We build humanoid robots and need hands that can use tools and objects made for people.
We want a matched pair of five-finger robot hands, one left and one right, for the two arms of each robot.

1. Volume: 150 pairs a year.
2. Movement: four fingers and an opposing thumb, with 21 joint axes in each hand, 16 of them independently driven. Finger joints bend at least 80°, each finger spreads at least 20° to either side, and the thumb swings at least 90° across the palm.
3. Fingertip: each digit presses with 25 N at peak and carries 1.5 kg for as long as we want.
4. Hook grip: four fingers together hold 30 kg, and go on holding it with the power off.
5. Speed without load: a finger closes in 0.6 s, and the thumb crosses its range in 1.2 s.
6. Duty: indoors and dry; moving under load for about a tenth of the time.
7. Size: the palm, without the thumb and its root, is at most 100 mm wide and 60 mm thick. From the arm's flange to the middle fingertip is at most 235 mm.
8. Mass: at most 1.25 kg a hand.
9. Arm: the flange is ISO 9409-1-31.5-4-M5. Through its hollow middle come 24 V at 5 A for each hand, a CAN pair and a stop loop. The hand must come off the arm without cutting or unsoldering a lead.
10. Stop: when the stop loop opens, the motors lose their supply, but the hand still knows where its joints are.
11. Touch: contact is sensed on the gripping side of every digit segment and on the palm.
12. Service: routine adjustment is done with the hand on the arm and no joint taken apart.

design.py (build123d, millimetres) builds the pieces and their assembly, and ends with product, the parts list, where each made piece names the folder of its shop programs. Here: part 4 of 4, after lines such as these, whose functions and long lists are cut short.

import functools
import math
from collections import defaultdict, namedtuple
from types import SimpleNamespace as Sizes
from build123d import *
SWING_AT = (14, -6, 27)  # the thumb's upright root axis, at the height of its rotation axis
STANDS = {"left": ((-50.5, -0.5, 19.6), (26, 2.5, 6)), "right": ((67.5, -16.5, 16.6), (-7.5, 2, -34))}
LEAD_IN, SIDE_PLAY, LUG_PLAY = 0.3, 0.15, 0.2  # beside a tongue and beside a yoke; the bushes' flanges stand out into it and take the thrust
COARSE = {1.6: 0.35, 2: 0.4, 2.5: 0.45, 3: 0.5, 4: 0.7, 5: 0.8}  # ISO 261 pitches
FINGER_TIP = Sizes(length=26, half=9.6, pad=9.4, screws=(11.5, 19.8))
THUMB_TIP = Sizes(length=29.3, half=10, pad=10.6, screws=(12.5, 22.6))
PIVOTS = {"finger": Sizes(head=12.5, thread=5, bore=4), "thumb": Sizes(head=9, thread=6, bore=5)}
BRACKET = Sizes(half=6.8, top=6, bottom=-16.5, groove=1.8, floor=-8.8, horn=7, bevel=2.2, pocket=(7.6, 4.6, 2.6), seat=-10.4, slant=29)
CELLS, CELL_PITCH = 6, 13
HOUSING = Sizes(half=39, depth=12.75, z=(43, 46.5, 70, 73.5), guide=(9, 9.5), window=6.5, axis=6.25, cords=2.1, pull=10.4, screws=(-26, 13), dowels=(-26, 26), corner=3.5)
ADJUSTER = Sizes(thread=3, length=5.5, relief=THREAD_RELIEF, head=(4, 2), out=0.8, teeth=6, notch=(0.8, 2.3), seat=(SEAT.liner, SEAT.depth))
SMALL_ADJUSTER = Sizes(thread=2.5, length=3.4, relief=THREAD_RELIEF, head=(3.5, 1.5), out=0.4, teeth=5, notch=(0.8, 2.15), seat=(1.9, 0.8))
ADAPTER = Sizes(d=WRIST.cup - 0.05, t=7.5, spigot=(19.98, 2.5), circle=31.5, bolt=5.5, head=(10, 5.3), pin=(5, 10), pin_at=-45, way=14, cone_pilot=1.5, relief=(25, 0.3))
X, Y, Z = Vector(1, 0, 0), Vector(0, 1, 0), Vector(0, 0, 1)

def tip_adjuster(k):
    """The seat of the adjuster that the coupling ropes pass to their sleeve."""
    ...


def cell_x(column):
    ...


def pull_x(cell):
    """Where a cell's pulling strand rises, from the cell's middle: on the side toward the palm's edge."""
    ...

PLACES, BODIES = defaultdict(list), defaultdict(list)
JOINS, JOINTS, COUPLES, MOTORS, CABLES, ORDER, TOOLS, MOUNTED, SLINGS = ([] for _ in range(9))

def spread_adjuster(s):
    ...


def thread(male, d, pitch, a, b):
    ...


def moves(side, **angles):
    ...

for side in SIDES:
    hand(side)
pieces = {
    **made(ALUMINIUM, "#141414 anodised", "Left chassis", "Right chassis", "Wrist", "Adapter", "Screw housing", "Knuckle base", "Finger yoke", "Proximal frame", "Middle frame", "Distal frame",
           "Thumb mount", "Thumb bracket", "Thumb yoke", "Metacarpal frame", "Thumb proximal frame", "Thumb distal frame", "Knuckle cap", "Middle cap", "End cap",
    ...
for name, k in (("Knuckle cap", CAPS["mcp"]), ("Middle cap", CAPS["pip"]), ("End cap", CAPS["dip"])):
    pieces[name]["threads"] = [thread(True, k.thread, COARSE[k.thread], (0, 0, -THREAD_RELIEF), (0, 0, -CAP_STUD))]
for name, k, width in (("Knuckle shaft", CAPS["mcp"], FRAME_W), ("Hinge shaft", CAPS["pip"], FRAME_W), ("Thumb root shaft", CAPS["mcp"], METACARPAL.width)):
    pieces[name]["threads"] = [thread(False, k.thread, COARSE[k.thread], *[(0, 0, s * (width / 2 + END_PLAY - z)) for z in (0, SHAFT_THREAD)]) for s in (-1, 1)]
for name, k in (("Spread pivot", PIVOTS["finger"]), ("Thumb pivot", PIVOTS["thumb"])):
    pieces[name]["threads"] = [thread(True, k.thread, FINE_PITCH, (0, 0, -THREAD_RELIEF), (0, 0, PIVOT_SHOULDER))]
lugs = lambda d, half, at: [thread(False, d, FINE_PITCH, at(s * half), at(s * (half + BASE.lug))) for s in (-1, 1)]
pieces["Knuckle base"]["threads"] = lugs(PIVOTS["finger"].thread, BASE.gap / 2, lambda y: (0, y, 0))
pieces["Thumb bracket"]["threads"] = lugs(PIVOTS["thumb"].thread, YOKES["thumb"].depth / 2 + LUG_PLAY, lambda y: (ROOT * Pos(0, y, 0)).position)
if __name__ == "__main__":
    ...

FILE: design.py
    pieces["Thumb mount"]["threads"] = lugs(PIVOTS["thumb"].thread, (BRACKET.top - BRACKET.bottom) / 2 + LUG_PLAY,
                                            lambda z: (SWING_AT[0], 0, SWING_AT[2] + (BRACKET.top + BRACKET.bottom) / 2 + z))
    for name, k in (("Adjuster", ADJUSTER), ("Small adjuster", SMALL_ADJUSTER)):
        pieces[name]["threads"] = [thread(True, k.thread, COARSE[k.thread], (0, 0, -k.relief), (0, 0, -k.length))]
    pieces["Screw housing"]["threads"] = [thread(False, ADJUSTER.thread, COARSE[ADJUSTER.thread], *[(x + pull_x(x), HOUSING.pull, z) for z in HOUSING.z[2:]]) for x in map(cell_x, range(CELLS))]
    small = lambda mouth, way: thread(False, SMALL_ADJUSTER.thread, COARSE[SMALL_ADJUSTER.thread], mouth, mouth + way * SMALL_ADJUSTER.length)
    pieces["Finger yoke"]["threads"] = [small(spread_adjuster(s) - Y * SMALL_ADJUSTER.out, -Y) for s in (-1, 1)]
    for name, k in (("Distal frame", FINGER_TIP), ("Thumb distal frame", THUMB_TIP)):
        pieces[name]["threads"] = [small(tip_adjuster(k), -Z)]

    SHOW = ((dict(spread=(0, 0, 0, 0), mcp=0, pip=0, thumb=(20, 0, -25, 0)), 1.0), (dict(spread=(20, 7, -7, -20)), 0.7), (dict(spread=(0, 0, 0, 0), thumb=(85, 10, -25, 5)), 0.8),
            (dict(mcp=42, pip=35, thumb=(88, 12, 12, 28)), 1.0), (dict(mcp=20, pip=10, thumb=(30, 0, -15, 10)), 0.8), (dict(mcp=72, pip=72), 0.9))
    BACKWARD = list((Rot(*STANDS["right"][1]) * Pos(Y)).position)
    product = {
        "name": "Five-finger tendon-driven robot hands, left and right",
        "yearly": 150,
        "pieces": pieces,
        "bodies": {"palms": BODIES["palms"], **BODIES},  # each palm is bolted to an arm of its own
        "joins": JOINS,  # every thread but the lead screws' is also set with threadlocker
        "joints": JOINTS,  # fingers that spread toward each other meet, and the thumb bends fully only when it is swung in front of the palm
        "couples": COUPLES,  # motor, screw, slider and cord move the joint, not the other way round
        "drives": MOTORS,
        "tools": TOOLS,
        "slings": SLINGS,
        # Supply: 24 V, 5 A from the arm through the wrist socket and the supply ribbon to the main board, behind a 5 A fuse.
        # Motor rails: 24 V, 2.3 A to each driver board by a rail ribbon, behind a 2.5 A fuse; the arm's stop loop, in the robot ribbon with the CAN pair, holds their switch on.
        # That switch closes softly. Behind it lie 282 uF of polymer capacitors, 94 on each board, which keep the ripple at 50 kHz under 0.4 V, and a 26 V suppressor;
        # when it opens, the bridges brake their motors by shorting the phases.
        # The bridges step the volts down: a motor that holds its peak takes 8.4 W, or 0.35 A of the rail, so all twelve grip at peak on 4.2 A.
        # The controllers read every bridge's shunt, and slow the motors when a rail comes to its limit.
        # A controller wakes its bridges by a port pin. Their fault pins share a line with a pull-up, which the main board reads through the bus ribbon,
        # beside the half-duplex serial line. The main board's controller takes the clock of its CAN link from a 16 MHz crystal.
        # Logic rails, which stay on at a stop, so that no position is lost: 3.3 V, 0.6 A from the main board's step-down converter to the link boards;
        # 24 V behind a 0.5 A fuse, in the bus ribbons, to a step-down module on each driver board, which gives its controllers and encoders 3.3 V, 0.5 A.
        # Each of the 16 motors has a three-phase bridge (limited to 1.45 A, the spread motors' to 0.3 A) and one seven-core ribbon: three phases, and supply,
        # clock and data of its encoder, which gives the rotor's angle 20 times a millisecond; there are no brakes.
        # A digit's three tactile films and one Hall sensor are read by its link board, whose ribbon goes to the knuckle board (fingers) or main board (thumb).
        # The sensor marks the first hinge's zero. At a tenth of their current the other screw drives find theirs at the housing's roof, and the spread drives
        # on their stop pins, the outer fingers first; the controllers count turns from there.
        # No lead fits another kind's socket on a board: the palm film's plug has 2 ways, the robot ribbon's 3, the digits' 4, the bus ribbons' 5, the rails' 6 and the motors' 7.
        "cables": CABLES,
        "order": ORDER,
        "show": [{"move": moves("left", **angles) | moves("right", **angles), "seconds": seconds} for angles, seconds in SHOW],
        "stands": False,
        "mounted": MOUNTED,
        "part_of": "humanoid robot",
        "spec": {"volts": 24, "watts": 240, "grams": 2100,
                 "mates": [[name, f"PCD {ADAPTER.circle}"] for name in MOUNTED],
                 # 25 N at a fingertip, and a hook load of 30 kg on four fingers
                 "loads": [{"on": "Distal frame-6", "newtons": 25, "way": BACKWARD}, *[{"on": f"Proximal frame-{n}", "newtons": 74, "way": BACKWARD} for n in range(5, 9)]]},
    }
